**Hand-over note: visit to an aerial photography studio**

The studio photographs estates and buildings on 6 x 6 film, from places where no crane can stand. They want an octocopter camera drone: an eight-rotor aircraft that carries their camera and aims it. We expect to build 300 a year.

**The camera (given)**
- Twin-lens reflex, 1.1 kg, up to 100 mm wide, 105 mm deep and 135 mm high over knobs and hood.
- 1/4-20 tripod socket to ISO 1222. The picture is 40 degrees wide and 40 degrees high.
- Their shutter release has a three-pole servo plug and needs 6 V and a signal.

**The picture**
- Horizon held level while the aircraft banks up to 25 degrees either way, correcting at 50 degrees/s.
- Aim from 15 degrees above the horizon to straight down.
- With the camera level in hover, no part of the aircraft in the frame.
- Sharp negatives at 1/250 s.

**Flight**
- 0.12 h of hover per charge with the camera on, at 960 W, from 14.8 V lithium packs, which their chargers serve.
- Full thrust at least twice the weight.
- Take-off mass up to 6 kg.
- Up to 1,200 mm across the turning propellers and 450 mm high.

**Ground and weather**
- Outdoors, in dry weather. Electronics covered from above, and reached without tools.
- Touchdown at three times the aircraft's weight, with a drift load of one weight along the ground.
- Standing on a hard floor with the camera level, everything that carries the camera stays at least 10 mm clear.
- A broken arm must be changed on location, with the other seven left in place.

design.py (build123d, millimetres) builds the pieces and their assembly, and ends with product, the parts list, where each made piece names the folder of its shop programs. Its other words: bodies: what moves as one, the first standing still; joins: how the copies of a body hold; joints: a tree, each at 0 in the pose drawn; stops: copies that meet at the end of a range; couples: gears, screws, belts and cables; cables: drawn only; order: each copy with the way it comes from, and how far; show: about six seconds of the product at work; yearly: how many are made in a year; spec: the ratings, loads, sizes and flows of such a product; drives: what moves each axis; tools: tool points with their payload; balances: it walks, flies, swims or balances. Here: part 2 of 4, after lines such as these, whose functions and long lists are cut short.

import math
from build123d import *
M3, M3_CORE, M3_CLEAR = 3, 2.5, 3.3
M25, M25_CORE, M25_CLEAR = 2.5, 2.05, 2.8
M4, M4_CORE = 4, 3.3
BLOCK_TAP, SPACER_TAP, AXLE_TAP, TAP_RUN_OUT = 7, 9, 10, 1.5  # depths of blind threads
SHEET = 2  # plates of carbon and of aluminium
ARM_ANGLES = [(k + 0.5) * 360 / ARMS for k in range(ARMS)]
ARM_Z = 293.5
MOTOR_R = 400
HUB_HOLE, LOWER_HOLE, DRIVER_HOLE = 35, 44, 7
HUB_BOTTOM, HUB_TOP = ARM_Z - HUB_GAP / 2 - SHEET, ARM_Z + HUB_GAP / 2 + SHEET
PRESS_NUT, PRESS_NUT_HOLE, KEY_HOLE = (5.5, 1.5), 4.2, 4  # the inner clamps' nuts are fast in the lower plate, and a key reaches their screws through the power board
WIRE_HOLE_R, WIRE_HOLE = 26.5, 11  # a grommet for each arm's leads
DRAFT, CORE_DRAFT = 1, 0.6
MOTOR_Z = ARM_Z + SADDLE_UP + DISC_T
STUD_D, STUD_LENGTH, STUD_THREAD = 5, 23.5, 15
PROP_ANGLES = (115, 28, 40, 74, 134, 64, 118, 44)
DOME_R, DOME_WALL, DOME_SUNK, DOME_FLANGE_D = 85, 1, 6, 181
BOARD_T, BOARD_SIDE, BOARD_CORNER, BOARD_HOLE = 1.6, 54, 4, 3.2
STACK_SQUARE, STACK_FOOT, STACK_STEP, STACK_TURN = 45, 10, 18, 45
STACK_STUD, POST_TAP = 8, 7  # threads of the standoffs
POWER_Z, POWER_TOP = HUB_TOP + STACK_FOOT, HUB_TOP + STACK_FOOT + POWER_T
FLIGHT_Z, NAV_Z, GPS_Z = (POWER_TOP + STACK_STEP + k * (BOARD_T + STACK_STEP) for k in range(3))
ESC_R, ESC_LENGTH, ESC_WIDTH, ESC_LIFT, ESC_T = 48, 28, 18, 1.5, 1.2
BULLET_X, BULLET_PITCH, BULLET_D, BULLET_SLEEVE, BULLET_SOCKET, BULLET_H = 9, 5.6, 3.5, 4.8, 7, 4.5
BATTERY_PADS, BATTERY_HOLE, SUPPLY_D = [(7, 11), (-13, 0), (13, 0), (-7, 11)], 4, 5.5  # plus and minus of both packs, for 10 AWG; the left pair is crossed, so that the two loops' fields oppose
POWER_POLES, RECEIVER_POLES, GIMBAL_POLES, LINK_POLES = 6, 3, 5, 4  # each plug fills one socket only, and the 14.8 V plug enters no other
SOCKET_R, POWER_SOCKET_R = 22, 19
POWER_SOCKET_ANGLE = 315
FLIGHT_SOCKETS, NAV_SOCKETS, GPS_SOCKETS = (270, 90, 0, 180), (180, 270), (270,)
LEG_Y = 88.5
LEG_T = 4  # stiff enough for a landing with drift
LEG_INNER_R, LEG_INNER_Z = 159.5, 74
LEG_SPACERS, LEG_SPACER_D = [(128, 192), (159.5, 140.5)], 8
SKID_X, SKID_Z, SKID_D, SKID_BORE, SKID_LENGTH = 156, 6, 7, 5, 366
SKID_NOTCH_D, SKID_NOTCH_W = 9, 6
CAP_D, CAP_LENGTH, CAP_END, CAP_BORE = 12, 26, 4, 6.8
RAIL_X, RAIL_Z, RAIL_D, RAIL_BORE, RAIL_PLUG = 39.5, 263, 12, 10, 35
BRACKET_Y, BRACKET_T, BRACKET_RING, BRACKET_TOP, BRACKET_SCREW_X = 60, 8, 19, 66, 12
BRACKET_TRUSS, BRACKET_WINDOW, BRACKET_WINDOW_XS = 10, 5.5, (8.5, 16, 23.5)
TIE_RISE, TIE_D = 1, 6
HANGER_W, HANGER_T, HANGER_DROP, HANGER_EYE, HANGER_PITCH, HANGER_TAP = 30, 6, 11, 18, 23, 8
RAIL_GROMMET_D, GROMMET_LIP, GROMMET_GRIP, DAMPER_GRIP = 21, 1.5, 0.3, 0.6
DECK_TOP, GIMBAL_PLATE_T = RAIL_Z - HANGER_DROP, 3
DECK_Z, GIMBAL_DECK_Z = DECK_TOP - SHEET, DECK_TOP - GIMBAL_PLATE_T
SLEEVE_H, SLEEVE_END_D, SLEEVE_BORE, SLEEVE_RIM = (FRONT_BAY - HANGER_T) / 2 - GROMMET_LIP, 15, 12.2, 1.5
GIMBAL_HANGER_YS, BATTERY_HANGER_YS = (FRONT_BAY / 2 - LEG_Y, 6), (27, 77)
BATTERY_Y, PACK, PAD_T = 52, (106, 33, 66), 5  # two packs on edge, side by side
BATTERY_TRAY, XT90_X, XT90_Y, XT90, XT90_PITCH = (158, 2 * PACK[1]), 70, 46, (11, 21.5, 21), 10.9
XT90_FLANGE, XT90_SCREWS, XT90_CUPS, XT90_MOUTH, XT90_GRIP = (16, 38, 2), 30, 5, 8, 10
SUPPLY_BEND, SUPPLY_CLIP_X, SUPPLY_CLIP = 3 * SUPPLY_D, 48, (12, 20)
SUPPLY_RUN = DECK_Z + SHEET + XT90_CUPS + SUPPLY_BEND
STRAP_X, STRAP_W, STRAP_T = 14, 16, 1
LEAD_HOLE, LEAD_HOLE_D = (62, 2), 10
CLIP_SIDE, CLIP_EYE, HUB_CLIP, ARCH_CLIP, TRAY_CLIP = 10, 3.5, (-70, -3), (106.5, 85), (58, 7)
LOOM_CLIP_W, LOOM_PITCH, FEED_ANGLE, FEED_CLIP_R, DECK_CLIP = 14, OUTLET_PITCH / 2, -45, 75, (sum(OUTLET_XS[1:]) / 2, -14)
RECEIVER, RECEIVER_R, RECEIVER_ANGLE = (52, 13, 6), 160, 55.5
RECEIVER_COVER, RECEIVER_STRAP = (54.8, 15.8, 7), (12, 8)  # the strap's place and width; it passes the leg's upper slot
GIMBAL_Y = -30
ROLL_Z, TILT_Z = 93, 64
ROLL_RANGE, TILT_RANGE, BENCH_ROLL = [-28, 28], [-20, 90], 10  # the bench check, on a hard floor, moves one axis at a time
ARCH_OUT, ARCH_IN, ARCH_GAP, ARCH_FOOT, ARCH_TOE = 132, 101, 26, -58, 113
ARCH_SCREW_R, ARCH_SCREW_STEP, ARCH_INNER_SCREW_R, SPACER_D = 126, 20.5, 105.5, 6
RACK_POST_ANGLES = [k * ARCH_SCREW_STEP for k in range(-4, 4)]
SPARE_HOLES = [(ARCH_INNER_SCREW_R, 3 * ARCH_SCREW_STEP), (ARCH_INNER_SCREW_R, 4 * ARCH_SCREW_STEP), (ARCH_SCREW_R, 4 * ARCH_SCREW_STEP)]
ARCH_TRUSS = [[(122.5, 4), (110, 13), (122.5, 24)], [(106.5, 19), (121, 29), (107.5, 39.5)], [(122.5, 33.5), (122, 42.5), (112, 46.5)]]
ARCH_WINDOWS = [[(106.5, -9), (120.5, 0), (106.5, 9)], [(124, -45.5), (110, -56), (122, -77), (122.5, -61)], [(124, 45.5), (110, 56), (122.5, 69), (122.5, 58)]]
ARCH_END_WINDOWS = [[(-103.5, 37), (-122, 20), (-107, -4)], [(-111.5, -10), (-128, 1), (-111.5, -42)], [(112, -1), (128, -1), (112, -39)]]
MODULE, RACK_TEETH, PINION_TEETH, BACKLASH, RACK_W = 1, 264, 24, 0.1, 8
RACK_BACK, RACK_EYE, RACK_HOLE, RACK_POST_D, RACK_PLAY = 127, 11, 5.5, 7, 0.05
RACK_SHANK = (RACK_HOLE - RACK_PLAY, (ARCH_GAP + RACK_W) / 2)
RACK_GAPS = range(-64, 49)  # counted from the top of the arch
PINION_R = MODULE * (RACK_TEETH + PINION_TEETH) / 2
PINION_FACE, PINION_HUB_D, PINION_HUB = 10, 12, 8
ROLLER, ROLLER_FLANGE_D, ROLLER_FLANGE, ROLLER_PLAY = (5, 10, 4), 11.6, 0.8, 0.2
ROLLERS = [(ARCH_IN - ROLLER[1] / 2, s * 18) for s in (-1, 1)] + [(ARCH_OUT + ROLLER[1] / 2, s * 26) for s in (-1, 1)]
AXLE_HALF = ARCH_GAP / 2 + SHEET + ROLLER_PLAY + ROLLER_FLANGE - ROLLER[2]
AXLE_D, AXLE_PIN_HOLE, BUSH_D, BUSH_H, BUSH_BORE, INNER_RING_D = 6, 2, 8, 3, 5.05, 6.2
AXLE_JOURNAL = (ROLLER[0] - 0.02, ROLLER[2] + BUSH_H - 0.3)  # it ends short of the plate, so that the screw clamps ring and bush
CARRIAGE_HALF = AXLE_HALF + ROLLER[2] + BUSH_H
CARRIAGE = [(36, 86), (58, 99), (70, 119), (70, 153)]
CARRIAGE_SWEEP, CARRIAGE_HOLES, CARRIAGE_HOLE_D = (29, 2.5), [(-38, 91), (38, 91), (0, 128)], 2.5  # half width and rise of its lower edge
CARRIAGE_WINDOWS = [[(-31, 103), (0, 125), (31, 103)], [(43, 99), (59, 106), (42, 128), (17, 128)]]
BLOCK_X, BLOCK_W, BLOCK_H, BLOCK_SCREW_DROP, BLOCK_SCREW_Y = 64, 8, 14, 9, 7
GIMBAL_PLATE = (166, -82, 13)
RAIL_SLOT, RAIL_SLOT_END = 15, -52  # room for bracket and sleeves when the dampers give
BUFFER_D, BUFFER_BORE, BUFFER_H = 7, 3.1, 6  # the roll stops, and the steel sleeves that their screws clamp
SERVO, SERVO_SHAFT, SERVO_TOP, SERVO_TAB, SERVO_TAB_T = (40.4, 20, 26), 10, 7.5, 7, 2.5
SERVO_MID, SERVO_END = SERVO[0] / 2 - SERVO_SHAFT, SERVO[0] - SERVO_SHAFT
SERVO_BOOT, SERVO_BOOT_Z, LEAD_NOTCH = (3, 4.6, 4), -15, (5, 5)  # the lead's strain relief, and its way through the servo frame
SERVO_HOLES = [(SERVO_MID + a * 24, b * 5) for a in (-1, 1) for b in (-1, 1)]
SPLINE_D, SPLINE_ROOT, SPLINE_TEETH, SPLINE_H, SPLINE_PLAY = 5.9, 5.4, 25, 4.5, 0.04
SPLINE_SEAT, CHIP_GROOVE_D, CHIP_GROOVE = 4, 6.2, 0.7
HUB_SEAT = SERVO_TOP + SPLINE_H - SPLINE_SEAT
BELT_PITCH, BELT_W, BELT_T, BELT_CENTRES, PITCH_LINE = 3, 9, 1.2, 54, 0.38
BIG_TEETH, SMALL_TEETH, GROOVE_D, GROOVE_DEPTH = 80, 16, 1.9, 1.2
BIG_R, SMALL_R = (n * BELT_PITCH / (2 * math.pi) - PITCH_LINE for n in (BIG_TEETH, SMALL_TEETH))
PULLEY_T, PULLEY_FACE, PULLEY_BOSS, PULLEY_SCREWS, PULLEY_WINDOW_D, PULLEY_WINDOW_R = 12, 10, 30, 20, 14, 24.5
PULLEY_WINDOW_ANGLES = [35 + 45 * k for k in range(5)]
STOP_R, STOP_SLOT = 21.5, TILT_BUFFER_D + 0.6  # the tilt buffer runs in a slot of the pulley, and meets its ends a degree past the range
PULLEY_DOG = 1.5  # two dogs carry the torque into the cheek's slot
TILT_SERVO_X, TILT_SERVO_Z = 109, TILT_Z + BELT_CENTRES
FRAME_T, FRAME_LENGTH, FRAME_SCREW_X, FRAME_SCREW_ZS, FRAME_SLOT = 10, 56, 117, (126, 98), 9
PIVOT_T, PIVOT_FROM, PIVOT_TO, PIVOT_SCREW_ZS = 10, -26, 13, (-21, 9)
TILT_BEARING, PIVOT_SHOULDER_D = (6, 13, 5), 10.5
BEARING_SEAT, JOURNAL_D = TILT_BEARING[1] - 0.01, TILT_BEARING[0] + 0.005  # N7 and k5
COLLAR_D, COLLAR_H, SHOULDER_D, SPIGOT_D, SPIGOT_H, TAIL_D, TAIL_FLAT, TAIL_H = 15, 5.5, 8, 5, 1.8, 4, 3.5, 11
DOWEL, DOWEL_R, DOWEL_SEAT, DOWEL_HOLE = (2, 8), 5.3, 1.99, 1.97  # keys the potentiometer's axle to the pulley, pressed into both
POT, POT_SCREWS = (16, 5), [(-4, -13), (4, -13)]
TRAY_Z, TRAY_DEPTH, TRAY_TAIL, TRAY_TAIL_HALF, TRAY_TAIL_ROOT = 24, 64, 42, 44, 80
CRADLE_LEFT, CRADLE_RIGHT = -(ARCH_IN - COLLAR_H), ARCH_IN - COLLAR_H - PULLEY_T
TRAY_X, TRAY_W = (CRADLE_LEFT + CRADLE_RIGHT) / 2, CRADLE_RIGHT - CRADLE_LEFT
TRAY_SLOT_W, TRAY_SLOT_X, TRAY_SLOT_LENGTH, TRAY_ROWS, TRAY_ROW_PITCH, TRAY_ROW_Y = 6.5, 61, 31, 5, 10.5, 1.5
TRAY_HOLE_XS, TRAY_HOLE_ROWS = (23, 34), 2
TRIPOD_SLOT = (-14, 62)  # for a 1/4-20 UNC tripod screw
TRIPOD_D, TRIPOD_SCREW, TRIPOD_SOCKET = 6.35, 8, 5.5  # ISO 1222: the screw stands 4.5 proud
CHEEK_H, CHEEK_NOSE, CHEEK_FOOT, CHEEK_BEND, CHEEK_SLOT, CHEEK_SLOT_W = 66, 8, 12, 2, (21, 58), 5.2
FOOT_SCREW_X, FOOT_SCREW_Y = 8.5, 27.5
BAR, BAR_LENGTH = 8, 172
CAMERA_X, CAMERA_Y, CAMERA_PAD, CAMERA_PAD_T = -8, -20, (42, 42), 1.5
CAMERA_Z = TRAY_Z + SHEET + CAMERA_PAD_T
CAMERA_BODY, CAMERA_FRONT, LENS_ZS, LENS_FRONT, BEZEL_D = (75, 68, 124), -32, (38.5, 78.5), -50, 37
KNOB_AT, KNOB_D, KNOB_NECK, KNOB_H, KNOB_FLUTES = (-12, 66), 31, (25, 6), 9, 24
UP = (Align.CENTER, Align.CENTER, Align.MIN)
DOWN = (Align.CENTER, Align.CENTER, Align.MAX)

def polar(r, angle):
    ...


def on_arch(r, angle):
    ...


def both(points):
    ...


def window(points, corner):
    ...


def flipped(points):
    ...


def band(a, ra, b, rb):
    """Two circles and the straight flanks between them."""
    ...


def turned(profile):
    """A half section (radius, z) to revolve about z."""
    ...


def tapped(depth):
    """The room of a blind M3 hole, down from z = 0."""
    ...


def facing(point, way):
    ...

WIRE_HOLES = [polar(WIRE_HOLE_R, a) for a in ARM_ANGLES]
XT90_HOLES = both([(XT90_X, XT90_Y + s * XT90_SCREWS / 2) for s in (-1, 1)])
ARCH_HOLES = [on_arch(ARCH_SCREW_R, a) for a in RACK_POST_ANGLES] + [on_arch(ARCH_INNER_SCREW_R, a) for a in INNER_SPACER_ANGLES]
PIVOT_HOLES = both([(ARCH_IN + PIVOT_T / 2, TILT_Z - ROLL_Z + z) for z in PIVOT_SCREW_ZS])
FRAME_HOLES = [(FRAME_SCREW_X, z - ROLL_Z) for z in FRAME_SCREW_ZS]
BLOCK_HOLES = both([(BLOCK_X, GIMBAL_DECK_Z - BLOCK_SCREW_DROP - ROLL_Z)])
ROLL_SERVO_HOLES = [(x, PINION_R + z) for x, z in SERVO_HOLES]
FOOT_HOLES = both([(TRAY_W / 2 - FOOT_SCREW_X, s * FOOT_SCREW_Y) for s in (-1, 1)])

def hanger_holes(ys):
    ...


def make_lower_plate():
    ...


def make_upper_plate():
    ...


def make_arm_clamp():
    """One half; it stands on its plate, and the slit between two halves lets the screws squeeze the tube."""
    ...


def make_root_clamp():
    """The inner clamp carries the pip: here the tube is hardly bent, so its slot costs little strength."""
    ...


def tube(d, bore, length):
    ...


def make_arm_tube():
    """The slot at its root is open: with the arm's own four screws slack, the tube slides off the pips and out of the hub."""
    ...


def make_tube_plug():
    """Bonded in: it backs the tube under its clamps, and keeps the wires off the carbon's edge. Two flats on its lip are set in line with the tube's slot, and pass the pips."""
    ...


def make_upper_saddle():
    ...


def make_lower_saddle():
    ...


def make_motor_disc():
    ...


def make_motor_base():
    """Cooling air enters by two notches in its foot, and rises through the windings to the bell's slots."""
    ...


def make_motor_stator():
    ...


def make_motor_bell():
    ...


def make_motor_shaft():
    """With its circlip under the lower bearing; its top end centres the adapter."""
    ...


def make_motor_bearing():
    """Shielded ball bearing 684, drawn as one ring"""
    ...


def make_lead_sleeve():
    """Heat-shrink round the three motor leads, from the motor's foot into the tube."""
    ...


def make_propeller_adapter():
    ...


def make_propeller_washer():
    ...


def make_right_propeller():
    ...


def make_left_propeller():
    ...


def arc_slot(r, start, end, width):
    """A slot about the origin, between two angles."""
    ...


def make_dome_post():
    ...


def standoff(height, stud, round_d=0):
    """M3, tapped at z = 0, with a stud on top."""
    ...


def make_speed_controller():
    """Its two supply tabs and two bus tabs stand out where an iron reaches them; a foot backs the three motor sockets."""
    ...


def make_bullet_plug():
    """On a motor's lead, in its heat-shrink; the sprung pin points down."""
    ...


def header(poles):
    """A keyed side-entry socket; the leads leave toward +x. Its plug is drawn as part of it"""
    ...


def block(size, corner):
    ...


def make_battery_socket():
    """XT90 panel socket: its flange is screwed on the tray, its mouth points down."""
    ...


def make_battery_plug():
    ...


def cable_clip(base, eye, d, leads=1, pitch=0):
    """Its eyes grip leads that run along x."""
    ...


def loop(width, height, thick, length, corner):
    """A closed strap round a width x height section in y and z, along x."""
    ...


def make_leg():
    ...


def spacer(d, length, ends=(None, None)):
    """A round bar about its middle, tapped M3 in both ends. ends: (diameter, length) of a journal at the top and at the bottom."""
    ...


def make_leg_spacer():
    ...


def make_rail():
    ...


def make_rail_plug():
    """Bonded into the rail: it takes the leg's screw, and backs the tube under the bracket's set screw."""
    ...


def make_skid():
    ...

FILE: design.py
def make_skid_cap():
    with BuildPart() as cap:
        with BuildSketch(Plane.XZ):
            add(band((0, CAP_END - CAP_D / 2), CAP_D / 2, (0, CAP_END - CAP_LENGTH), SKID_D / 2 + 1))
            with Locations((0, CAP_END - CAP_LENGTH)):
                Rectangle(CAP_D, 2 * CAP_LENGTH, align=(Align.MIN, Align.MIN), mode=Mode.INTERSECT)
        revolve(axis=Axis.Z)
        Cylinder(CAP_BORE / 2, CAP_LENGTH, align=DOWN, mode=Mode.SUBTRACT)
    return cap.part


def make_receiver_cover():
    """From the leg's face; the receiver's lead enters by a notch in its upper end."""
    length, width, height = RECEIVER_COVER
    with BuildPart() as cover:
        with BuildSketch():
            RectangleRounded(length, width, 2)
        extrude(amount=height, taper=DRAFT)
        with BuildSketch():
            RectangleRounded(length - 2 * DOME_WALL, width - 2 * DOME_WALL, 1)
        extrude(amount=height - DOME_WALL, taper=DRAFT, mode=Mode.SUBTRACT)
        with Locations((length / 2, 0, 0)):
            Box(4 * DOME_WALL, 4, 5, align=UP, mode=Mode.SUBTRACT)
    return cover.part


def grommet(bore, groove, outside, panel, lip):
    half = panel / 2
    with BuildPart() as ring:
        revolve(turned([(bore / 2, -half - lip), (outside / 2 - 0.6, -half - lip), (outside / 2, -half - lip + 0.6), (outside / 2, -half), (groove / 2, -half), (groove / 2, half),
                        (outside / 2, half), (outside / 2, half + lip - 0.6), (outside / 2 - 0.6, half + lip), (bore / 2, half + lip)]), Axis.Z)
    return ring.part


def make_gear_bracket():
    """From the middle between the rails; its top face bears on the lower plate."""
    top = HUB_BOTTOM - RAIL_Z
    beam = TIE_RISE + BRACKET_TRUSS / 2
    with BuildPart() as bracket:
        with BuildSketch() as outline:
            with Locations((0, TIE_RISE)):
                Rectangle(2 * RAIL_X, BRACKET_TRUSS)
            Rectangle(BRACKET_TOP, top, align=(Align.CENTER, Align.MIN))
            with GridLocations(2 * RAIL_X, 0, 2, 1):
                Circle(BRACKET_RING / 2)
            fillet([v for v in outline.vertices() if abs(v.X) < RAIL_X - 1 and v.Y < top - 1], 2)
            with GridLocations(2 * RAIL_X, 0, 2, 1):
                Circle(RAIL_D / 2 + 0.05, mode=Mode.SUBTRACT)
            with Locations(*both([(x, TIE_RISE) for x in BRACKET_WINDOW_XS])):
                RectangleRounded(BRACKET_WINDOW, BRACKET_WINDOW, 1.6, mode=Mode.SUBTRACT)
            with Locations((0, (beam + top) / 2 - 0.5), *both([(2 * BRACKET_SCREW_X - 1, (beam + top) / 2 - 0.5)])):
                RectangleRounded(14, 7, 2, mode=Mode.SUBTRACT)
            with Locations((0, TIE_RISE)):
                Circle(M3_CLEAR / 2, mode=Mode.SUBTRACT)
        extrude(amount=BRACKET_T)
        for s in (-1, 1):
            with Locations(facing((s * BRACKET_SCREW_X, top, BRACKET_T / 2), (0, 1, 0))):
                add(tapped(BLOCK_TAP), mode=Mode.SUBTRACT)
            with Locations(facing((s * RAIL_X, 0, BRACKET_T / 2), (s, 0, 0))):
                Cylinder(M3 / 2, BRACKET_RING, align=UP, mode=Mode.SUBTRACT)
    return bracket.part


def make_hanger():
    with BuildPart() as hanger:
        with BuildSketch() as outline:
            Circle(HANGER_DROP)
            with Locations((0, -HANGER_DROP)):
                Rectangle(HANGER_W, HANGER_DROP, align=(Align.CENTER, Align.MIN))
            fillet([v for v in outline.vertices() if abs(v.Y) < 0.01], 1.6)
            Circle(HANGER_EYE / 2, mode=Mode.SUBTRACT)
        extrude(amount=HANGER_T)
        with Locations(*[facing((s * HANGER_PITCH / 2, -HANGER_DROP, HANGER_T / 2), (0, -1, 0)) for s in (-1, 1)]):
            add(tapped(HANGER_TAP), mode=Mode.SUBTRACT)
    return hanger.part


def make_rail_sleeve():
    """Its wide end backs a damper's lip and its narrow end bears on the leg or the bracket, so that the gimbal cannot move along the rails."""
    bore, rim = SLEEVE_BORE / 2, RAIL_GROMMET_D / 2
    with BuildPart() as sleeve:
        revolve(turned([(bore, 0), (rim, 0), (rim, SLEEVE_RIM), (SLEEVE_END_D / 2, SLEEVE_H), (bore + 0.3, SLEEVE_H), (bore, SLEEVE_H - 0.3)]), Axis.Z)
    return sleeve.part


def make_battery_tray():
    with BuildPart() as tray:
        with BuildSketch():
            RectangleRounded(*BATTERY_TRAY, 5)
            with Locations(*both([(XT90_X, XT90_Y - BATTERY_Y)])):
                Rectangle(XT90[0] + 0.2, XT90[1] + 0.2, mode=Mode.SUBTRACT)
                with GridLocations(XT90[0] - 1.4, XT90[1] - 1.4, 2, 2):
                    Circle(1.4, mode=Mode.SUBTRACT)
            with GridLocations(2 * RAIL_X, 0, 2, 1):
                RectangleRounded(22, 32, 5, mode=Mode.SUBTRACT)
            RectangleRounded(36, 40, 5, mode=Mode.SUBTRACT)
            with Locations(*hanger_holes([y - BATTERY_Y for y in BATTERY_HANGER_YS]), *[(x, y - BATTERY_Y) for x, y in XT90_HOLES]):
                Circle(M3_CLEAR / 2, mode=Mode.SUBTRACT)
        extrude(amount=SHEET)
    return tray.part


def make_battery_pad():
    with BuildPart() as pad:
        with BuildSketch():
            RectangleRounded(PACK[0] + 12, BATTERY_TRAY[1], 3)
            with Locations(*hanger_holes([y - BATTERY_Y for y in BATTERY_HANGER_YS])):
                Circle(4, mode=Mode.SUBTRACT)
        extrude(amount=PAD_T)
    return pad.part


# ---------------------------------------------------------------- gimbal

def make_gimbal_plate():
    width, front, rear = GIMBAL_PLATE
    with BuildPart() as plate:
        with BuildSketch():
            with Locations((0, (front + rear) / 2)):
                RectangleRounded(width, rear - front, 5)
            with Locations((0, GIMBAL_Y - 3)):  # clears the roll pinion
                RectangleRounded(36, 22, 4, mode=Mode.SUBTRACT)
            with Locations(*both([(RAIL_X, GIMBAL_Y + 10)])):
                RectangleRounded(24, 26, 4, mode=Mode.SUBTRACT)
            with Locations((0, front + 19), (0, rear - 17)):
                RectangleRounded(36, 22, 4, mode=Mode.SUBTRACT)
            with Locations(*both([(RAIL_X, front)])):
                RectangleRounded(RAIL_SLOT, 2 * (RAIL_SLOT_END - front), 2, mode=Mode.SUBTRACT)
            with Locations(LEAD_HOLE):
                Circle(LEAD_HOLE_D / 2, mode=Mode.SUBTRACT)
            with Locations(*hanger_holes(GIMBAL_HANGER_YS), *both([(BLOCK_X, GIMBAL_Y + s * BLOCK_SCREW_Y) for s in (-1, 1)])):
                Circle(M3_CLEAR / 2, mode=Mode.SUBTRACT)
        extrude(amount=GIMBAL_PLATE_T)
    return plate.part


def make_carriage_plate():
    """From the roll axis. The upper roller axles sit in slots, to take up their play."""
    half, rise = CARRIAGE_SWEEP
    sweep_r = (half ** 2 + rise ** 2) / (2 * rise)
    with BuildPart() as plate:
        with BuildSketch():
            add(window(CARRIAGE + flipped(CARRIAGE)[::-1], 5))
            with Locations((0, CARRIAGE[0][1] + rise - sweep_r)):
                Circle(sweep_r, mode=Mode.SUBTRACT)
            with Locations(*CARRIAGE_HOLES):
                Circle(CARRIAGE_HOLE_D / 2, mode=Mode.SUBTRACT)
            with Locations((SERVO_MID, PINION_R - SERVO[1] / 2 - 0.3)):
                RectangleRounded(SERVO[0] + 1.2, 2 * SERVO[1], 0.5, align=(Align.CENTER, Align.MIN), mode=Mode.SUBTRACT)
            for points in (*CARRIAGE_WINDOWS, flipped(CARRIAGE_WINDOWS[1])):
                add(window(points, 1.5), mode=Mode.SUBTRACT)
            for r, angle in ROLLERS:
                with Locations(on_arch(r, angle)):
                    SlotCenterToCenter(1, M3_CLEAR, rotation=90 - angle, mode=Mode.SUBTRACT) if r > ARCH_OUT else Circle(M3_CLEAR / 2, mode=Mode.SUBTRACT)
            with Locations(*BLOCK_HOLES, *ROLL_SERVO_HOLES):
                Circle(M3_CLEAR / 2, mode=Mode.SUBTRACT)
        extrude(amount=SHEET)
    return plate.part


def make_carriage_block():
    with BuildPart() as bar:
        Box(BLOCK_W, 2 * CARRIAGE_HALF, BLOCK_H, align=DOWN)
        with Locations(*[(0, s * BLOCK_SCREW_Y, 0) for s in (-1, 1)], *[facing((0, s * CARRIAGE_HALF, -BLOCK_SCREW_DROP), (0, s, 0)) for s in (-1, 1)]):
            add(tapped(BLOCK_TAP), mode=Mode.SUBTRACT)
    return bar.part


def make_roller_axle():
    """A roller sits on each journal, against the shoulder; a pin in the cross hole holds it while its screws are tightened."""
    with BuildPart() as axle:
        add(spacer(AXLE_D, 2 * (AXLE_HALF + AXLE_JOURNAL[1]), (AXLE_JOURNAL, AXLE_JOURNAL)))
        Cylinder(AXLE_PIN_HOLE / 2, 2 * AXLE_D, rotation=(0, 90, 0), mode=Mode.SUBTRACT)
    return axle.part


def make_roller_bush():
    """Its narrow end bears on the roller's inner ring only."""
    with BuildPart() as bush:
        revolve(turned([(BUSH_BORE / 2, 0), (INNER_RING_D / 2, 0), (BUSH_D / 2, BUSH_H - 1), (BUSH_D / 2, BUSH_H), (BUSH_BORE / 2, BUSH_H)]), Axis.Z)
    return bush.part


def make_roller_outer():
    with BuildPart() as ring:
        Cylinder(ROLLER[1] / 2, ROLLER[2], align=UP)
        with Locations((0, 0, ROLLER[2])):
            Cylinder(ROLLER_FLANGE_D / 2, ROLLER_FLANGE, align=DOWN)
        Cylinder(INNER_RING_D / 2 + 0.05, ROLLER[2], align=UP, mode=Mode.SUBTRACT)
    return ring.part


def make_arch_plate():
    """From the roll axis. Its inner and outer edges are the rollers' track."""
    knee = polar(ARCH_OUT, -4)
    with BuildPart() as plate:
        with BuildSketch() as outline:
            with BuildLine():
                ThreePointArc(knee, (0, ARCH_OUT), (-knee[0], knee[1]))
                ThreePointArc((ARCH_IN, 0), (0, ARCH_IN), (-ARCH_IN, 0))
                end = [knee, (ARCH_TOE, ARCH_FOOT), (ARCH_IN, ARCH_FOOT), (ARCH_IN, 0)]
                Polyline(*end)
                Polyline(*flipped(end))
            make_face()
            fillet([v for v in outline.vertices() if v.Y < ARCH_FOOT + 1], 2)
            fillet([v for v in outline.vertices() if abs(v.Y - knee[1]) < 0.01], 30)
            truss = [[on_arch(r, s * a) for r, a in points] for points in ARCH_TRUSS for s in (-1, 1)]
            for points in truss + [[on_arch(*p) for p in points] for points in ARCH_WINDOWS] + ARCH_END_WINDOWS:
                add(window(points, 1.5), mode=Mode.SUBTRACT)
            with Locations(*ARCH_HOLES, *PIVOT_HOLES, *[on_arch(*hole) for hole in SPARE_HOLES]):
                Circle(M3_CLEAR / 2, mode=Mode.SUBTRACT)
            with Locations(*FRAME_HOLES):  # the servo slides here to tension its belt
                SlotOverall(FRAME_SLOT, M25_CLEAR, rotation=90, mode=Mode.SUBTRACT)
        extrude(amount=SHEET)
    return plate.part


def make_arch_spacer():
    return spacer(SPACER_D, ARCH_GAP)


def make_rack_post():
    """Parts the arch plates and carries the rack; the posts go in from alternate sides, so that their shoulders centre it."""
    return spacer(RACK_POST_D, ARCH_GAP, (RACK_SHANK, None))


def rack_blank():
    """From the roll axis: a rim that ends in the middle of a tooth gap, with an eye for each post."""
    tip = MODULE * (RACK_TEETH / 2 + 1)
    first, last = ((k + 0.5) * 360 / RACK_TEETH for k in (RACK_GAPS[0], RACK_GAPS[-1]))
    with BuildSketch(mode=Mode.PRIVATE) as sketch:
        with BuildLine():
            for r in (tip, RACK_BACK):
                ThreePointArc(on_arch(r, first), (0, r), on_arch(r, last))
            for a in (first, last):
                Line(on_arch(tip, a), on_arch(RACK_BACK, a))
        make_face()
        with Locations(*ARCH_HOLES[:len(RACK_POST_ANGLES)]):
            Circle(RACK_EYE / 2)
            Circle(RACK_HOLE / 2, mode=Mode.SUBTRACT)
        fillet([v for v in sketch.vertices() if abs(math.hypot(v.X, v.Y) - RACK_BACK) < 0.01 and first + 0.1 < math.degrees(math.atan2(v.X, v.Y)) < last - 0.1], 1.6)
    return sketch.sketch


def make_roll_rack():
    """A sector of a RACK_TEETH wheel, 20 degrees, with a tooth at the top; at this size the flanks are straight."""
    half = lambda height: MODULE * (math.pi / 4 + height * math.tan(math.radians(20))) + BACKLASH / 2
    gap = [(MODULE * height, s * half(height)) for height, s in ((-1.25, -1), (1.2, -1), (1.2, 1), (-1.25, 1))]
    with BuildPart() as rack:
        with BuildSketch():
            add(rack_blank())
            with Locations(*[Rot(0, 0, 90 - (k + 0.5) * 360 / RACK_TEETH) * Pos(MODULE * RACK_TEETH / 2, 0) for k in RACK_GAPS]):
                Polygon(*gap, align=None, mode=Mode.SUBTRACT)
        extrude(amount=RACK_W)
    return rack.part


def involute_gear(teeth):
    """Module MODULE, 20 degrees, a tooth on +x."""
    pitch = MODULE * teeth / 2
    base, root, tip = pitch * math.cos(math.radians(20)), pitch - 1.25 * MODULE, pitch + MODULE
    unwound = lambda r: math.degrees(math.sqrt(max((r / base) ** 2 - 1, 0)) - math.acos(min(base / r, 1)))
    half = lambda r: 90 / teeth - math.degrees(BACKLASH / 2 / pitch) + unwound(pitch) - unwound(r)
    radii = [base + (tip - base) * f for f in (0, 0.15, 0.4, 0.7, 1)]
    with BuildSketch(mode=Mode.PRIVATE) as sketch:
        with BuildLine():
            for k in range(teeth):
                a = 360 * k / teeth
                for s in (-1, 1):
                    Line(polar(root, a + s * half(base)), polar(base, a + s * half(base)))
                    Spline(*[polar(r, a + s * half(r)) for r in radii])
                ThreePointArc(polar(tip, a - half(tip)), polar(tip, a), polar(tip, a + half(tip)))
                ThreePointArc(polar(root, a + half(base)), polar(root, a + 180 / teeth), polar(root, a + 360 / teeth - half(base)))
        make_face()
    return sketch.sketch


def spline_points(play=0):
    """The servo's 25-tooth spline."""
    return [polar(((SPLINE_ROOT if k % 2 else SPLINE_D) + play) / 2, 180 * k / SPLINE_TEETH) for k in range(2 * SPLINE_TEETH)]


def make_roll_pinion():
    """Broached for the servo's spline, with a groove for the chips; the spline's screw draws it home."""
    seat, groove, top = SPLINE_ROOT / 2, CHIP_GROOVE_D / 2, PINION_HUB + PINION_FACE
    with BuildPart() as pinion:
        extrude(Pos(0, 0, PINION_HUB) * involute_gear(PINION_TEETH), amount=PINION_FACE, dir=(0, 0, 1))
        Cylinder(PINION_HUB_D / 2, PINION_HUB, align=UP)
        revolve(turned([(0, 0), (groove, 0), (seat, groove - seat), (seat, SPLINE_SEAT - CHIP_GROOVE), (groove, SPLINE_SEAT - CHIP_GROOVE), (groove, SPLINE_SEAT), (M3_CLEAR / 2, SPLINE_SEAT),
                        (M3_CLEAR / 2, top), (0, top)]), Axis.Z, mode=Mode.SUBTRACT)
        with BuildSketch():
            Polygon(*spline_points(SPLINE_PLAY), align=None)
        extrude(amount=SPLINE_SEAT, mode=Mode.SUBTRACT)
    return pinion.part


def make_servo_case():
    with BuildPart() as case:
        with BuildSketch(Plane.XY.offset(SERVO_TOP)):
            with Locations((SERVO_MID, 0)):
                RectangleRounded(SERVO[0], SERVO[1], 1.5)
        extrude(amount=-SERVO[2])
        with BuildSketch():
            with Locations((SERVO_MID, 0)):
                RectangleRounded(SERVO[0] + 2 * SERVO_TAB, SERVO[1] - 2, 1.5)
            with Locations(*SERVO_HOLES):
                Circle(3.6 / 2, mode=Mode.SUBTRACT)
        extrude(amount=-SERVO_TAB_T)
        with Locations((SERVO_END + SERVO_BOOT[0] / 2, 0, SERVO_BOOT_Z)):
            Box(*SERVO_BOOT)
        Cylinder(SPLINE_D / 2 + 0.03, SERVO_TOP, align=UP, mode=Mode.SUBTRACT)
        Cylinder(5.03, 3.06, align=UP, mode=Mode.SUBTRACT)
    return case.part


def make_servo_output():
    with BuildPart() as output:
        with Locations((0, 0, 0.03)):
            Cylinder(SPLINE_D / 2, SERVO_TOP, align=UP)
            Cylinder(5, 3, align=UP)
        with BuildSketch(Plane.XY.offset(SERVO_TOP)):
            Polygon(*spline_points(), align=None)
        extrude(amount=SPLINE_H)
        with Locations((0, 0, SERVO_TOP + SPLINE_H)):
            Cylinder(M3 / 2, 7.5, align=DOWN, mode=Mode.SUBTRACT)
    return output.part


def make_servo_frame():
    """In the servo's coordinates, behind its tabs. The servo goes in back first, and its lead passes a notch at either end of the window."""
    with BuildPart() as frame:
        with BuildSketch(Plane.XY.offset(-SERVO_TAB_T)):
            with Locations((SERVO_MID, 0)):
                Rectangle(FRAME_LENGTH, ARCH_GAP)
                RectangleRounded(SERVO[0] + 0.8, SERVO[1] + 0.4, 2.1, mode=Mode.SUBTRACT)
                RectangleRounded(SERVO[0] + 2 * LEAD_NOTCH[0], LEAD_NOTCH[1], 2.1, mode=Mode.SUBTRACT)
            with Locations(*SERVO_HOLES):
                Circle(M3 / 2, mode=Mode.SUBTRACT)
        extrude(amount=-FRAME_T)
        with Locations(*[(TILT_SERVO_Z - z, 0, TILT_SERVO_X - FRAME_SCREW_X) for z in FRAME_SCREW_ZS]):
            Cylinder(M25 / 2, ARCH_GAP, rotation=(90, 0, 0), mode=Mode.SUBTRACT)
    return frame.part


def toothed(r, teeth):
    """An HTD 3M pulley's outline."""
    with BuildSketch(mode=Mode.PRIVATE) as sketch:
        Circle(r)
        with PolarLocations(r - GROOVE_DEPTH + GROOVE_D / 2 + 1, teeth):
            SlotCenterToCenter(2, GROOVE_D, mode=Mode.SUBTRACT)
    return sketch.sketch


def make_servo_pulley():
    """From the foot of its hub, on the servo's spline."""
    teeth_from = TILT_SERVO_X - HUB_SEAT - (ARCH_IN - COLLAR_H)
    with BuildPart() as pulley:
        Cylinder(5.5, teeth_from, align=UP)
        extrude(Pos(0, 0, teeth_from) * toothed(SMALL_R, SMALL_TEETH), amount=PULLEY_FACE, dir=(0, 0, 1))
        with Locations((0, 0, teeth_from - 1), (0, 0, teeth_from + PULLEY_FACE)):
            Cylinder(SMALL_R + 2, 1, align=UP)
        with BuildSketch():
            Polygon(*spline_points(SPLINE_PLAY), align=None)
        extrude(amount=SPLINE_SEAT, mode=Mode.SUBTRACT)
        Cylinder(M3_CLEAR / 2, 2 * PULLEY_T, align=UP, mode=Mode.SUBTRACT)
        with Locations((0, 0, SPLINE_H + 1.5)):
            Cylinder(3.25, PULLEY_T, align=UP, mode=Mode.SUBTRACT)
    return pulley.part


def stop_slot():
    return arc_slot(STOP_R, TILT_RANGE[0] - 90, TILT_RANGE[1] - 90, STOP_SLOT)


def make_tilt_pulley():
    with BuildPart() as pulley:
        extrude(toothed(BIG_R, BIG_TEETH), amount=PULLEY_FACE, dir=(0, 0, 1))
        Cylinder(PULLEY_BOSS / 2, PULLEY_T, align=UP)
        with Locations(*[polar(PULLEY_WINDOW_R, a) for a in PULLEY_WINDOW_ANGLES]):
            Cylinder(PULLEY_WINDOW_D / 2, PULLEY_T, align=UP, mode=Mode.SUBTRACT)
        extrude(stop_slot(), amount=PULLEY_T, dir=(0, 0, 1), mode=Mode.SUBTRACT)
        with Locations((-DOWEL_R, 0)):
            Cylinder(DOWEL_HOLE / 2, PULLEY_T, align=UP, mode=Mode.SUBTRACT)
        Cylinder(SPIGOT_D / 2, PULLEY_T, align=UP, mode=Mode.SUBTRACT)
        with GridLocations(0, PULLEY_SCREWS, 1, 2):
            Cylinder(SPIGOT_D / 2, PULLEY_T + PULLEY_DOG, align=UP)
            Cylinder(M3 / 2, PULLEY_T + PULLEY_DOG, align=UP, mode=Mode.SUBTRACT)
    return pulley.part


def make_tilt_belt():
    """Its back only: the teeth that lie in the pulleys' grooves are left out"""
    with BuildPart() as belt:
        with BuildSketch():
            add(band((0, 0), BIG_R + BELT_T, (0, BELT_CENTRES), SMALL_R + BELT_T))
            add(band((0, 0), BIG_R, (0, BELT_CENTRES), SMALL_R), mode=Mode.SUBTRACT)
        extrude(amount=BELT_W)
    return belt.part


def make_pivot_block():
    """From the tilt axis; the bearing goes in at z = 0, the face toward the cradle."""
    with BuildPart() as pivot:
        with Locations((0, (PIVOT_FROM + PIVOT_TO) / 2)):
            Box(ARCH_GAP, PIVOT_TO - PIVOT_FROM, PIVOT_T, align=UP)
        seat = BEARING_SEAT / 2
        revolve(turned([(0, 0), (seat + 0.3, 0), (seat, 0.3), (seat, TILT_BEARING[2]), (PIVOT_SHOULDER_D / 2, TILT_BEARING[2]), (PIVOT_SHOULDER_D / 2, PIVOT_T), (0, PIVOT_T)]), Axis.Z, mode=Mode.SUBTRACT)
        with Locations(*[facing((s * ARCH_GAP / 2, y, PIVOT_T / 2), (s, 0, 0)) for s in (-1, 1) for y in PIVOT_SCREW_ZS]):
            add(tapped(BLOCK_TAP), mode=Mode.SUBTRACT)
        with Locations(*POT_SCREWS):
            Cylinder(M3 / 2, PIVOT_T, align=UP, mode=Mode.SUBTRACT)
        with Locations((0, -STOP_R)):
            Cylinder(M4 / 2, PIVOT_T, align=UP, mode=Mode.SUBTRACT)
    return pivot.part

def make_tilt_axle():
    """From its shoulder on the bearing; the flat on its tail turns the potentiometer."""
    journal, end = JOURNAL_D / 2, TILT_BEARING[2] + TAIL_H
    with BuildPart() as axle:
        revolve(turned([(0, -COLLAR_H - SPIGOT_H), (SPIGOT_D / 2 - 0.32, -COLLAR_H - SPIGOT_H), (SPIGOT_D / 2 - 0.02, 0.3 - COLLAR_H - SPIGOT_H), (SPIGOT_D / 2 - 0.02, -COLLAR_H), (COLLAR_D / 2, -COLLAR_H),
                        (COLLAR_D / 2, -1), (SHOULDER_D / 2, -1), (SHOULDER_D / 2, 0), (journal, 0), (journal, TILT_BEARING[2] - 0.3), (journal - 0.3, TILT_BEARING[2]), (TAIL_D / 2, TILT_BEARING[2]),
                        (TAIL_D / 2, end - 0.3), (TAIL_D / 2 - 0.3, end), (0, end)]), Axis.Z)
        with Locations((0, TAIL_FLAT - TAIL_D / 2, PIVOT_T - 1)):
            Box(TAIL_D, TAIL_D, TAIL_H, align=(Align.CENTER, Align.MIN, Align.MIN), mode=Mode.SUBTRACT)
        with Locations(facing((0, 0, -COLLAR_H - SPIGOT_H), (0, 0, -1))):
            add(tapped(AXLE_TAP), mode=Mode.SUBTRACT)
        with Locations((DOWEL_R, 0)):
            Cylinder(DOWEL_SEAT / 2, COLLAR_H, align=DOWN, mode=Mode.SUBTRACT)
    return axle.part


def make_potentiometer_case():
    with BuildPart() as case:
        with BuildSketch():
            RectangleRounded(POT[0], POT[0], 3)
        extrude(amount=POT[1])
        with BuildSketch():
            with Locations((0, POT_SCREWS[0][1] + 2)):
                RectangleRounded(POT[0], 11, 2)
            with Locations(*POT_SCREWS):
                Circle(M3_CLEAR / 2, mode=Mode.SUBTRACT)
        extrude(amount=2)
        Cylinder(3.53, POT[1], align=UP, mode=Mode.SUBTRACT)
        with Locations((0, 0, POT[1] / 2)):
            Cylinder(6.03, 2.06, mode=Mode.SUBTRACT)
    return case.part


def make_potentiometer_rotor():
    """Its D bore is 0.02 tight on the axle's tail, so that it follows without play."""
    with BuildPart() as rotor:
        Cylinder(3.5, POT[1], align=UP)
        with Locations((0, 0, POT[1] / 2)):
            Cylinder(6, 2)
        with BuildSketch():
            Circle(TAIL_D / 2 - 0.01)
            with Locations((0, TAIL_FLAT - TAIL_D / 2 - 0.01)):
                Rectangle(2 * TAIL_D, TAIL_D, align=(Align.CENTER, Align.MIN), mode=Mode.SUBTRACT)
        extrude(amount=POT[1], mode=Mode.SUBTRACT)
    return rotor.part


def cheek_outline():
    """The upright, from the underside of the foot."""
    shoulder = SHEET + CHEEK_BEND + 4
    with BuildSketch(mode=Mode.PRIVATE) as sketch:
        with BuildLine():
            nose = [(s * CHEEK_NOSE * math.cos(math.radians(24)), CHEEK_H - CHEEK_NOSE + CHEEK_NOSE * math.sin(math.radians(24))) for s in (1, -1)]
            Polyline(nose[1], (-TRAY_DEPTH / 2, shoulder), (-TRAY_DEPTH / 2, SHEET + CHEEK_BEND), (TRAY_DEPTH / 2, SHEET + CHEEK_BEND), (TRAY_DEPTH / 2, shoulder), nose[0])
            ThreePointArc(nose[0], (0, CHEEK_H), nose[1])
        make_face()
        with Locations((0, sum(CHEEK_SLOT) / 2)):  # sets the camera's height
            SlotCenterToCenter(CHEEK_SLOT[1] - CHEEK_SLOT[0], CHEEK_SLOT_W, rotation=90, mode=Mode.SUBTRACT)
        with GridLocations(28, 0, 2, 1), Locations((0, 19)):
            Circle(4.5, mode=Mode.SUBTRACT)
    return sketch.sketch


def make_cheek():
    """Its outer face is x = 0, and its foot points to +x."""
    outer = SHEET + CHEEK_BEND
    with BuildPart() as cheek:
        extrude(Plane.YZ * cheek_outline(), amount=SHEET, dir=(1, 0, 0))
        with BuildSketch(Plane.XZ):
            with Locations((outer, outer)):
                Circle(outer)
                Circle(CHEEK_BEND, mode=Mode.SUBTRACT)
            Rectangle(outer, outer, align=(Align.MIN, Align.MIN), mode=Mode.INTERSECT)
            with Locations((outer, 0)):
                Rectangle(CHEEK_FOOT - outer, SHEET, align=(Align.MIN, Align.MIN))
        extrude(amount=TRAY_DEPTH / 2, both=True)
        with Locations((FOOT_SCREW_X, FOOT_SCREW_Y), (FOOT_SCREW_X, -FOOT_SCREW_Y)):
            Cylinder(M3_CLEAR / 2, SHEET, align=UP, mode=Mode.SUBTRACT)
    return cheek.part


def make_camera_tray():
    half = [(TRAY_W / 2, -TRAY_DEPTH / 2), (TRAY_W / 2, TRAY_DEPTH / 2), (TRAY_TAIL_ROOT, TRAY_DEPTH / 2), (TRAY_TAIL_HALF, TRAY_DEPTH / 2 + TRAY_TAIL)]
    with BuildPart() as tray:
        with BuildSketch():
            add(window(half + flipped(half)[::-1], 2))
            with Locations((0, TRAY_ROW_Y)), GridLocations(2 * TRAY_SLOT_X, TRAY_ROW_PITCH, 2, TRAY_ROWS):
                SlotOverall(TRAY_SLOT_LENGTH, TRAY_SLOT_W, mode=Mode.SUBTRACT)
            with Locations(*both([(x, TRAY_ROW_Y + (k - TRAY_ROWS // 2) * TRAY_ROW_PITCH) for x in TRAY_HOLE_XS for k in range(TRAY_HOLE_ROWS)])):
                Circle(TRAY_SLOT_W / 2, mode=Mode.SUBTRACT)
            with Locations((CAMERA_X - TRAY_X, sum(TRIPOD_SLOT) / 2)):
                SlotCenterToCenter(TRIPOD_SLOT[1] - TRIPOD_SLOT[0], TRAY_SLOT_W, rotation=90, mode=Mode.SUBTRACT)
            with Locations(*FOOT_HOLES):
                Circle(M3_CLEAR / 2, mode=Mode.SUBTRACT)
        extrude(amount=SHEET)
    return tray.part


def make_tray_bar():
    with BuildPart() as bar:
        with BuildSketch(Plane.YZ):
            RectangleRounded(BAR, BAR, 1)
        extrude(amount=BAR_LENGTH / 2, both=True)
        with GridLocations(TRAY_W - 2 * FOOT_SCREW_X, 0, 2, 1):
            Cylinder(M3 / 2, BAR, mode=Mode.SUBTRACT)
    return bar.part


def make_camera_pad():
    with BuildPart() as pad:
        with BuildSketch():
            RectangleRounded(*CAMERA_PAD, 4)
            SlotOverall(CAMERA_PAD[1] - 14, 8, rotation=90, mode=Mode.SUBTRACT)
        extrude(amount=CAMERA_PAD_T)
    return pad.part


def camera_front(y):
    return Plane.XZ.offset(-y)


def make_camera():
    """Twin-lens reflex, from its 1/4-20 tripod socket; it looks toward -y."""
    width, depth, height = CAMERA_BODY
    with BuildPart() as camera:
        with BuildSketch(Plane.YZ) as side:
            with Locations((CAMERA_FRONT, 2)):
                Rectangle(depth, height, align=(Align.MIN, Align.MIN))
            fillet(side.vertices().group_by(Axis.X)[-1], 13)
            fillet(side.vertices().group_by(Axis.X)[0], 3)
        extrude(amount=width / 2, both=True)
        Cylinder(21, 3, align=UP)
        with Locations((0, -1, height - 8)):  # folded finder hood
            Box(width - 11, depth - 10, 16.5, align=UP)
        with Locations((0, -3, height + 8.5)):
            Box(40, 40, 1.6, mode=Mode.SUBTRACT)
            Box(35, 35, 1.6)
        with Locations((0, -1, height + 8.5)), GridLocations(width - 19, 0, 2, 1):  # the seams of its side leaves
            Box(1, depth, 1.6, mode=Mode.SUBTRACT)
        with BuildSketch(camera_front(CAMERA_FRONT + 1)):  # focusing panel, with a gabled top
            panel = [(width / 2 - 2.5, 8), (width / 2 - 2.5, 98), (10, 103)]
            add(window(panel + flipped(panel)[::-1], 3))
        extrude(amount=7)
        with BuildSketch(camera_front(CAMERA_FRONT + 1)):  # meter housing
            with Locations((0, 117)):
                RectangleRounded(width - 3, 25, 3)
        extrude(amount=11)
        with Locations((21, CAMERA_FRONT - 5, 129.5), (-1, CAMERA_FRONT - 5, 129.5)):  # the windows of its needle and of the film speed
            Box(19, 6, 1.2, mode=Mode.SUBTRACT)
        with Locations((-23, CAMERA_FRONT - 5, 129.5)):  # its screw
            Cylinder(2.5, 1, align=UP)
        with Locations(facing((25, CAMERA_FRONT - 6, 68), (0, -1, 0))):  # flash selector
            Cylinder(2, 4, align=UP)
        with BuildSketch(camera_front(CAMERA_FRONT)):  # shutter housing and its two dials
            add(band((0, LENS_ZS[0] - 4), 23, (0, LENS_ZS[1]), 19))
            with Locations(*both([(21.5, sum(LENS_ZS) / 2)])):
                Circle(7.5)
        extrude(amount=CAMERA_FRONT - LENS_FRONT)
        with BuildSketch(camera_front(LENS_FRONT)):  # the seam round each dial's cap
            with Locations(*both([(21.5, sum(LENS_ZS) / 2)])):
                Circle(6.5)
                Circle(5.7, mode=Mode.SUBTRACT)
        extrude(amount=-0.8, mode=Mode.SUBTRACT)
        with Locations((0, LENS_FRONT + 6, LENS_ZS[1] + 19)):  # the window of speed and aperture
            Box(14, 6, 4, mode=Mode.SUBTRACT)
        for s, y, z, d, h in ((1, *KNOB_AT, *KNOB_NECK), (1, 18, 22, 15, 5), (1, 16, 100, 15, 5), (-1, 2, 50, 38, 6), (-1, 2, 62, 14, 9), (1, -8, 112, 16, 4), (-1, -8, 112, 16, 4)):
            with Locations(facing((s * width / 2, y, z), (s, 0, 0))):  # focusing knob, spool knobs, crank and strap lugs
                Cylinder(d / 2, h, align=UP)
        with BuildSketch(Plane.YZ.offset(width / 2 + KNOB_NECK[1])):  # the knob's fluted grip
            with Locations(KNOB_AT):
                Circle(KNOB_D / 2)
                with PolarLocations(KNOB_D / 2 + 0.3, KNOB_FLUTES):
                    Circle(1, mode=Mode.SUBTRACT)
        extrude(amount=KNOB_H)
        Cylinder(TRIPOD_D / 2, TRIPOD_SOCKET, align=UP, mode=Mode.SUBTRACT)
    return camera.part


def make_lens_bezel():
    with BuildPart() as bezel:
        revolve(turned([(14, 0), (BEZEL_D / 2, 0), (BEZEL_D / 2, 3), (BEZEL_D / 2 - 1, 4), (14.5, 4), (14, 3)]), Axis.Z)
        with Locations((0, 0, 4)), PolarLocations(BEZEL_D / 2, 3, start_angle=90):  # the gaps of its bayonet
            Box(3, 9, 3, mode=Mode.SUBTRACT)
    return bezel.part


def make_lens():
    with BuildPart() as lens:
        with BuildSketch(Plane.XZ):
            with BuildLine():
                Polyline((0, 3), (0, 0), (14, 0), (14, 0.8))
                RadiusArc((14, 0.8), (0, 3), -46)
            make_face()
        revolve(axis=Axis.Z)
    return lens.part


def make_lens_hood():
    with BuildPart() as hood:
        with BuildSketch():
            RectangleRounded(38, 38, 14)
        with BuildSketch(Plane.XY.offset(13)):
            with Locations((0, -2)):
                RectangleRounded(45, 41, 6)
        loft()
        with BuildSketch():
            RectangleRounded(30, 30, 13)
        with BuildSketch(Plane.XY.offset(13)):
            with Locations((0, -2)):
                RectangleRounded(43, 39, 5)
        loft(mode=Mode.SUBTRACT)
        with BuildSketch():  # its collar grips the bezel
            Circle(BEZEL_D / 2 + 1)
            Circle(BEZEL_D / 2 - 2.5, mode=Mode.SUBTRACT)
        extrude(amount=1)
        with BuildSketch():
            Circle(BEZEL_D / 2 + 1)
            Circle(BEZEL_D / 2 - 0.02, mode=Mode.SUBTRACT)
        extrude(amount=-3.5)
    return hood.part


def make_name_frame():
    """The bright rim of the meter housing, with the ring of its cell."""
    with BuildPart() as frame:
        with BuildSketch():
            RectangleRounded(60, 17, 2.5)
            RectangleRounded(58, 15, 1.5, mode=Mode.SUBTRACT)
            with Locations((23, 0)):
                Circle(6.5)
                Circle(4.8, mode=Mode.SUBTRACT)
        extrude(amount=0.8)
    return frame.part


def make_camera_stud():
    with BuildPart() as stud:
        Cylinder(3.5, 4, align=UP)
        chamfer(stud.edges().sort_by(Axis.Z)[-1], 0.8)
    return stud.part


def make_camera_screw():
    """1/4-20 UNC, with a knurled head."""
    with BuildPart() as thumb:
        Cylinder(10, 5, align=UP)
        with PolarLocations(10.4, 16):
            Cylinder(1, 5, align=UP, mode=Mode.SUBTRACT)
        Cylinder(TRIPOD_D / 2, TRIPOD_SCREW, align=DOWN)
    return thumb.part


# ---------------------------------------------------------------- standard parts

def screw(d, length, head):
    """ISO 4762 cap or ISO 7380 button head."""
    wide, high, key = {"cap": (1.5 * d + 1 if d >= 3 else 4.5, d, d - 0.5 if d < M4 else d - 1), "button": (1.9 * d, 0.55 * d, d - 1)}[head]
    r = wide / 2
    crown = [(r, 0.9 * high), (r - 0.1 * high, high)] if head == "cap" else [(r, 0.15 * high), (0.9 * r, 0.42 * high), (0.7 * r, 0.76 * high), (0.45 * r, high)]
    with BuildPart() as piece:
        revolve(turned([(0, -length), (0.38 * d, -length), (d / 2, 0.12 * d - length), (d / 2, 0), (r, 0), *crown, (0, high)]), Axis.Z)
        with BuildSketch(Plane.XY.offset(high)):
            RegularPolygon(key / 2, 6, major_radius=False)
        extrude(amount=-0.55 * high, mode=Mode.SUBTRACT)
    return piece.part


def hexagon_screw(length):
    """ISO 4017 M3."""
    with BuildPart() as piece:
        Cylinder(M3 / 2, length, align=DOWN)
        chamfer(piece.edges().sort_by(Axis.Z)[0], 0.35)
        with BuildSketch():
            RegularPolygon(5.5 / 2, 6, major_radius=False)
        extrude(amount=2)
    return piece.part


def make_dowel():
    with BuildPart() as piece:
        Cylinder(DOWEL[0] / 2, DOWEL[1], align=UP)
        chamfer(piece.edges().filter_by(GeomType.CIRCLE), 0.2)
    return piece.part


def nut(d, flats, height, collar=0):
    """ISO 4032, or ISO 10511 with the collar of its nylon ring."""
    with BuildPart() as piece:
        with BuildSketch():
            RegularPolygon(flats / 2, 6, major_radius=False)
        extrude(amount=height)
        if collar:
            with Locations((0, 0, height)):
                Cone(0.47 * flats, 0.4 * flats, collar, align=UP)
        Cylinder(d / 2, height + collar, align=UP, mode=Mode.SUBTRACT)
    return piece.part


def make_press_nut():
    """M3 broaching nut for laminate; its knurled shank points to -z."""
    with BuildPart() as piece:
        Cylinder(PRESS_NUT[0] / 2, PRESS_NUT[1], align=UP)
        Cylinder(PRESS_NUT_HOLE / 2 + 0.03, PRESS_NUT[1], align=DOWN)
        chamfer(piece.edges().sort_by(Axis.Z)[0], 0.3)
        Cylinder(M3 / 2, 2 * PRESS_NUT[1], mode=Mode.SUBTRACT)
    return piece.part


def make_set_screw():
    with BuildPart() as piece:
        Cylinder(M3 / 2, 4, align=DOWN)
        chamfer(piece.edges().sort_by(Axis.Z)[0], 0.35)
        with BuildSketch():
            RegularPolygon(0.75, 6, major_radius=False)
        extrude(amount=-1.5, mode=Mode.SUBTRACT)
    return piece.part


# ---------------------------------------------------------------- places

OVER = Rot(180, 0, 0)
SIDES = (-1, 1)
WASHER_T, SMALL_WASHER_T = 0.8, 0.5
ARM_PLACES = [Rot(0, 0, a) * Pos(0, 0, ARM_Z) for a in ARM_ANGLES]
MOUNTS = [arm * Pos(MOTOR_R, 0, 0) for arm in ARM_PLACES]
MOTORS = [mount * Pos(0, 0, MOTOR_Z - ARM_Z) for mount in MOUNTS]
ROTORS = [Pos(*polar(MOTOR_R, a), MOTOR_Z) * Rot(0, 0, turn) for a, turn in zip(ARM_ANGLES, PROP_ANGLES)]
ROLL_SERVO = Plane((0, GIMBAL_Y + CARRIAGE_HALF + SHEET, ROLL_Z + PINION_R), x_dir=(1, 0, 0), z_dir=(0, -1, 0)).location
ROLL_OUTPUT = ROLL_SERVO * Rot(0, 0, 180 / PINION_TEETH)  # a gap meets the rack's top tooth
TILT_SERVO = Plane((TILT_SERVO_X, GIMBAL_Y, TILT_SERVO_Z), x_dir=(0, 0, -1), z_dir=(-1, 0, 0)).location
PIVOTS = [Plane((s * ARCH_IN, GIMBAL_Y, TILT_Z), x_dir=(0, s, 0), z_dir=(s, 0, 0)).location for s in SIDES]
TILT_PULLEY = Plane((ARCH_IN - COLLAR_H, GIMBAL_Y, TILT_Z), x_dir=(0, -1, 0), z_dir=(-1, 0, 0)).location
TRAY = Pos(TRAY_X, GIMBAL_Y, TRAY_Z)
CAMERA = Pos(CAMERA_X, CAMERA_Y, CAMERA_Z)
RECEIVER_PLACE = Plane.XZ.offset(-LEG_Y).location * Pos(0, LEG_INNER_Z) * Rot(0, 0, RECEIVER_ANGLE) * Pos(0, RECEIVER_R)
HANGERS = [(s * RAIL_X, y) for y in GIMBAL_HANGER_YS + BATTERY_HANGER_YS for s in SIDES]
SLEEVE_PLACES = [facing((x, y + s * (HANGER_T / 2 + GROMMET_LIP), RAIL_Z), (0, s, 0)) for s in SIDES for x, y in HANGERS[:2]]
PACK_Z, PACK_YS = DECK_Z - PAD_T - PACK[2], [BATTERY_Y + s * PACK[1] / 2 for s in SIDES]
PLUG_Z = DECK_Z + SHEET + XT90_CUPS - XT90[2]
CONTROLLERS = [Rot(0, 0, a) * Pos(ESC_R, 0, POWER_TOP) for a in ARM_ANGLES]
BULLET_Z = ESC_LIFT + ESC_T + BULLET_SOCKET
POWER_SOCKET = Pos(0, 0, POWER_TOP) * Rot(0, 0, POWER_SOCKET_ANGLE) * Pos(POWER_SOCKET_R, 0)
SOCKETS = [Pos(0, 0, z + BOARD_T) * Rot(0, 0, STACK_TURN + a) * Pos(SOCKET_R, 0) for z, angles in ((FLIGHT_Z, FLIGHT_SOCKETS), (NAV_Z, NAV_SOCKETS), (GPS_Z, GPS_SOCKETS)) for a in angles]
TILT_BUFFER = PIVOTS[1] * Pos(0, -STOP_R) * OVER


def upright(y, x=0, z=0):
    """A flat piece that stands across the aircraft, with its back at y."""
    return Plane((x, y, z), x_dir=(1, 0, 0), z_dir=(0, -1, 0)).location


def fore_and_aft(points, half, y=0, z=0):
    """Places that face outward at each (x, z): all the front ones, then the rear ones."""
    return [facing((px, y + s * half, z + pz), (0, s, 0)) for s in SIDES for px, pz in points]


def on_gimbal(points, half):
    return fore_and_aft(points, half, GIMBAL_Y, ROLL_Z)


ROLLER_POINTS = [on_arch(*roller) for roller in ROLLERS]
LEG_POINTS = both(LEG_SPACERS) + both([(RAIL_X, RAIL_Z)])
BUFFER_POINTS = [on_arch(ARCH_SCREW_R, s * RACK_POST_ANGLES[-1]) for s in SIDES]
ARCH_HALF = ARCH_GAP / 2 + SHEET
ARCH_SCREWS = on_gimbal(ARCH_HOLES, ARCH_HALF)[:len(ARCH_HOLES)] + on_gimbal([p for p in ARCH_HOLES if p not in BUFFER_POINTS], ARCH_HALF)[len(ARCH_HOLES) - 2:]
CHEEK_SEATS = [facing((CRADLE_LEFT + SHEET, GIMBAL_Y, TILT_Z), (1, 0, 0))] + [facing((CRADLE_RIGHT - SHEET, GIMBAL_Y, TILT_Z + s * PULLEY_SCREWS / 2), (-1, 0, 0)) for s in (0, -1, 1)]
WASHER_SEATS = fore_and_aft(LEG_POINTS, LEG_Y + LEG_T) + fore_and_aft([(0, RAIL_Z + TIE_RISE)], BRACKET_Y + BRACKET_T / 2) + CHEEK_SEATS
ON_WASHER = Pos(0, 0, WASHER_T)
CLIP_PLACES = [Pos(*HUB_CLIP, HUB_BOTTOM) * OVER, Plane((ARCH_CLIP[0], GIMBAL_Y + ARCH_HALF, ARCH_CLIP[1]), x_dir=(0, 0, 1), z_dir=(0, 1, 0)).location, Pos(*TRAY_CLIP, TRAY_Z + SHEET)]
LOOM_CLIP_PLACES = [Rot(0, 0, FEED_ANGLE) * Pos(FEED_CLIP_R, 0, HUB_BOTTOM) * OVER, Pos(*DECK_CLIP, DECK_TOP) * Rot(0, 0, 90)]

if __name__ == "__main__":
    clamp, arm_tube, plug, disc, upper_saddle, lower_saddle = make_arm_clamp(), make_arm_tube(), make_tube_plug(), make_motor_disc(), make_upper_saddle(), make_lower_saddle()
    root_clamp, small_washer, bullet = make_root_clamp(), tube(6, 2.7, SMALL_WASHER_T), make_bullet_plug()
    clip, supply_clip = cable_clip((CLIP_SIDE, CLIP_SIDE), CLIP_EYE, 2), cable_clip(SUPPLY_CLIP, HUB_BOTTOM - SUPPLY_RUN, SUPPLY_D, 2, XT90_PITCH)
    loom_clip = cable_clip((CLIP_SIDE, LOOM_CLIP_W), CLIP_EYE, 2, 3, LOOM_PITCH)
    wire_grommet, lead_grommet, edging, upper_edging = (grommet(d - 2, d, d + 3, t, 1) for d, t in ((WIRE_HOLE, SHEET), (LEAD_HOLE_D, GIMBAL_PLATE_T), (LOWER_HOLE, SHEET), (HUB_HOLE, SHEET)))
    base, stator, bell, shaft, motor_bearing, sleeve = make_motor_base(), make_motor_stator(), make_motor_bell(), make_motor_shaft(), make_motor_bearing(), make_lead_sleeve()
    adapter, prop_washer, left_prop, right_prop = make_propeller_adapter(), make_propeller_washer(), make_left_propeller(), make_right_propeller()
    esc, socket, leg, leg_spacer, rail, rail_plug, skid, cap = make_speed_controller(), header(LINK_POLES), make_leg(), make_leg_spacer(), make_rail(), make_rail_plug(), make_skid(), make_skid_cap()
    bracket, hanger, carriage_plate, carriage_block, arch_plate, arch_spacer = make_gear_bracket(), make_hanger(), make_carriage_plate(), make_carriage_block(), make_arch_plate(), make_arch_spacer()
    roller_axle, bush, roller_outer, roller_inner, rack_post = make_roller_axle(), make_roller_bush(), make_roller_outer(), tube(INNER_RING_D, ROLLER[0], ROLLER[2]), make_rack_post()
    servo_case, servo_output, pivot, tilt_axle, cheek = make_servo_case(), make_servo_output(), make_pivot_block(), make_tilt_axle(), make_cheek()
    tilt_inner, tilt_outer = tube(8.2, TILT_BEARING[0], TILT_BEARING[2]), tube(TILT_BEARING[1], 8.3, TILT_BEARING[2])
    dome_post, stack_foot, stack_post, damper = make_dome_post(), standoff(STACK_FOOT, STACK_STUD), standoff(STACK_STEP, STACK_STUD), standoff(STACK_STEP, STACK_STUD, 7)
    skid_grommet, power_socket = grommet(CAP_BORE, SKID_NOTCH_D, CAP_D, LEG_T, 2), header(POWER_POLES)
    rail_grommet, gimbal_damper = (grommet(RAIL_D - grip, HANGER_EYE, RAIL_GROMMET_D, HANGER_T, GROMMET_LIP) for grip in (GROMMET_GRIP, DAMPER_GRIP))
    pack, battery_socket, battery_plug = block(PACK, 3), make_battery_socket(), make_battery_plug()
    strap = loop(2 * PACK[1], SHEET + PAD_T + PACK[2], STRAP_T, STRAP_W, 0.1)
    bezel, lens, stud = make_lens_bezel(), make_lens(), make_camera_stud()
    cap25, cap30, cap_m25, button_m25, hexagon30 = screw(M3, 25, "cap"), screw(M3, 30, "cap"), screw(M25, 6, "cap"), screw(M25, 5, "button"), hexagon_screw(30)
    button8, button10, button16, button20 = (screw(M3, n, "button") for n in (8, 10, 16, 20))
    lock_nut, plain_nut, prop_nut, washer, set_screw = nut(M3, 5.5, 2.4, 1.6), nut(M3, 5.5, 2.4), nut(STUD_D, 8, 4.7, 1.5), tube(9, 3.2, WASHER_T), make_set_screw()
    buffer, press_nut, rail_sleeve = tube(BUFFER_D, BUFFER_BORE, BUFFER_H), make_press_nut(), make_rail_sleeve()
    lenses = [CAMERA * facing((0, LENS_FRONT, z), (0, -1, 0)) for z in LENS_ZS]
    studs = [CAMERA * facing((x, y, z), (0, -1, 0)) for x, y, z in ((25, CAMERA_FRONT - 6, 89), (-27, CAMERA_FRONT - 6, 15))]

    assembly = Compound(children=[
        Pos(0, 0, HUB_BOTTOM) * make_lower_plate(),  # Lower plate-1
        Pos(0, 0, HUB_TOP - SHEET) * make_upper_plate(),  # Upper plate-1
        Pos(0, 0, HUB_BOTTOM + SHEET / 2) * edging,  # Hub edging-1
        Pos(0, 0, HUB_TOP - SHEET / 2) * upper_edging,  # Upper edging-1
        *[Pos(x, y, HUB_TOP - SHEET / 2) * wire_grommet for x, y in WIRE_HOLES],  # Wire grommet
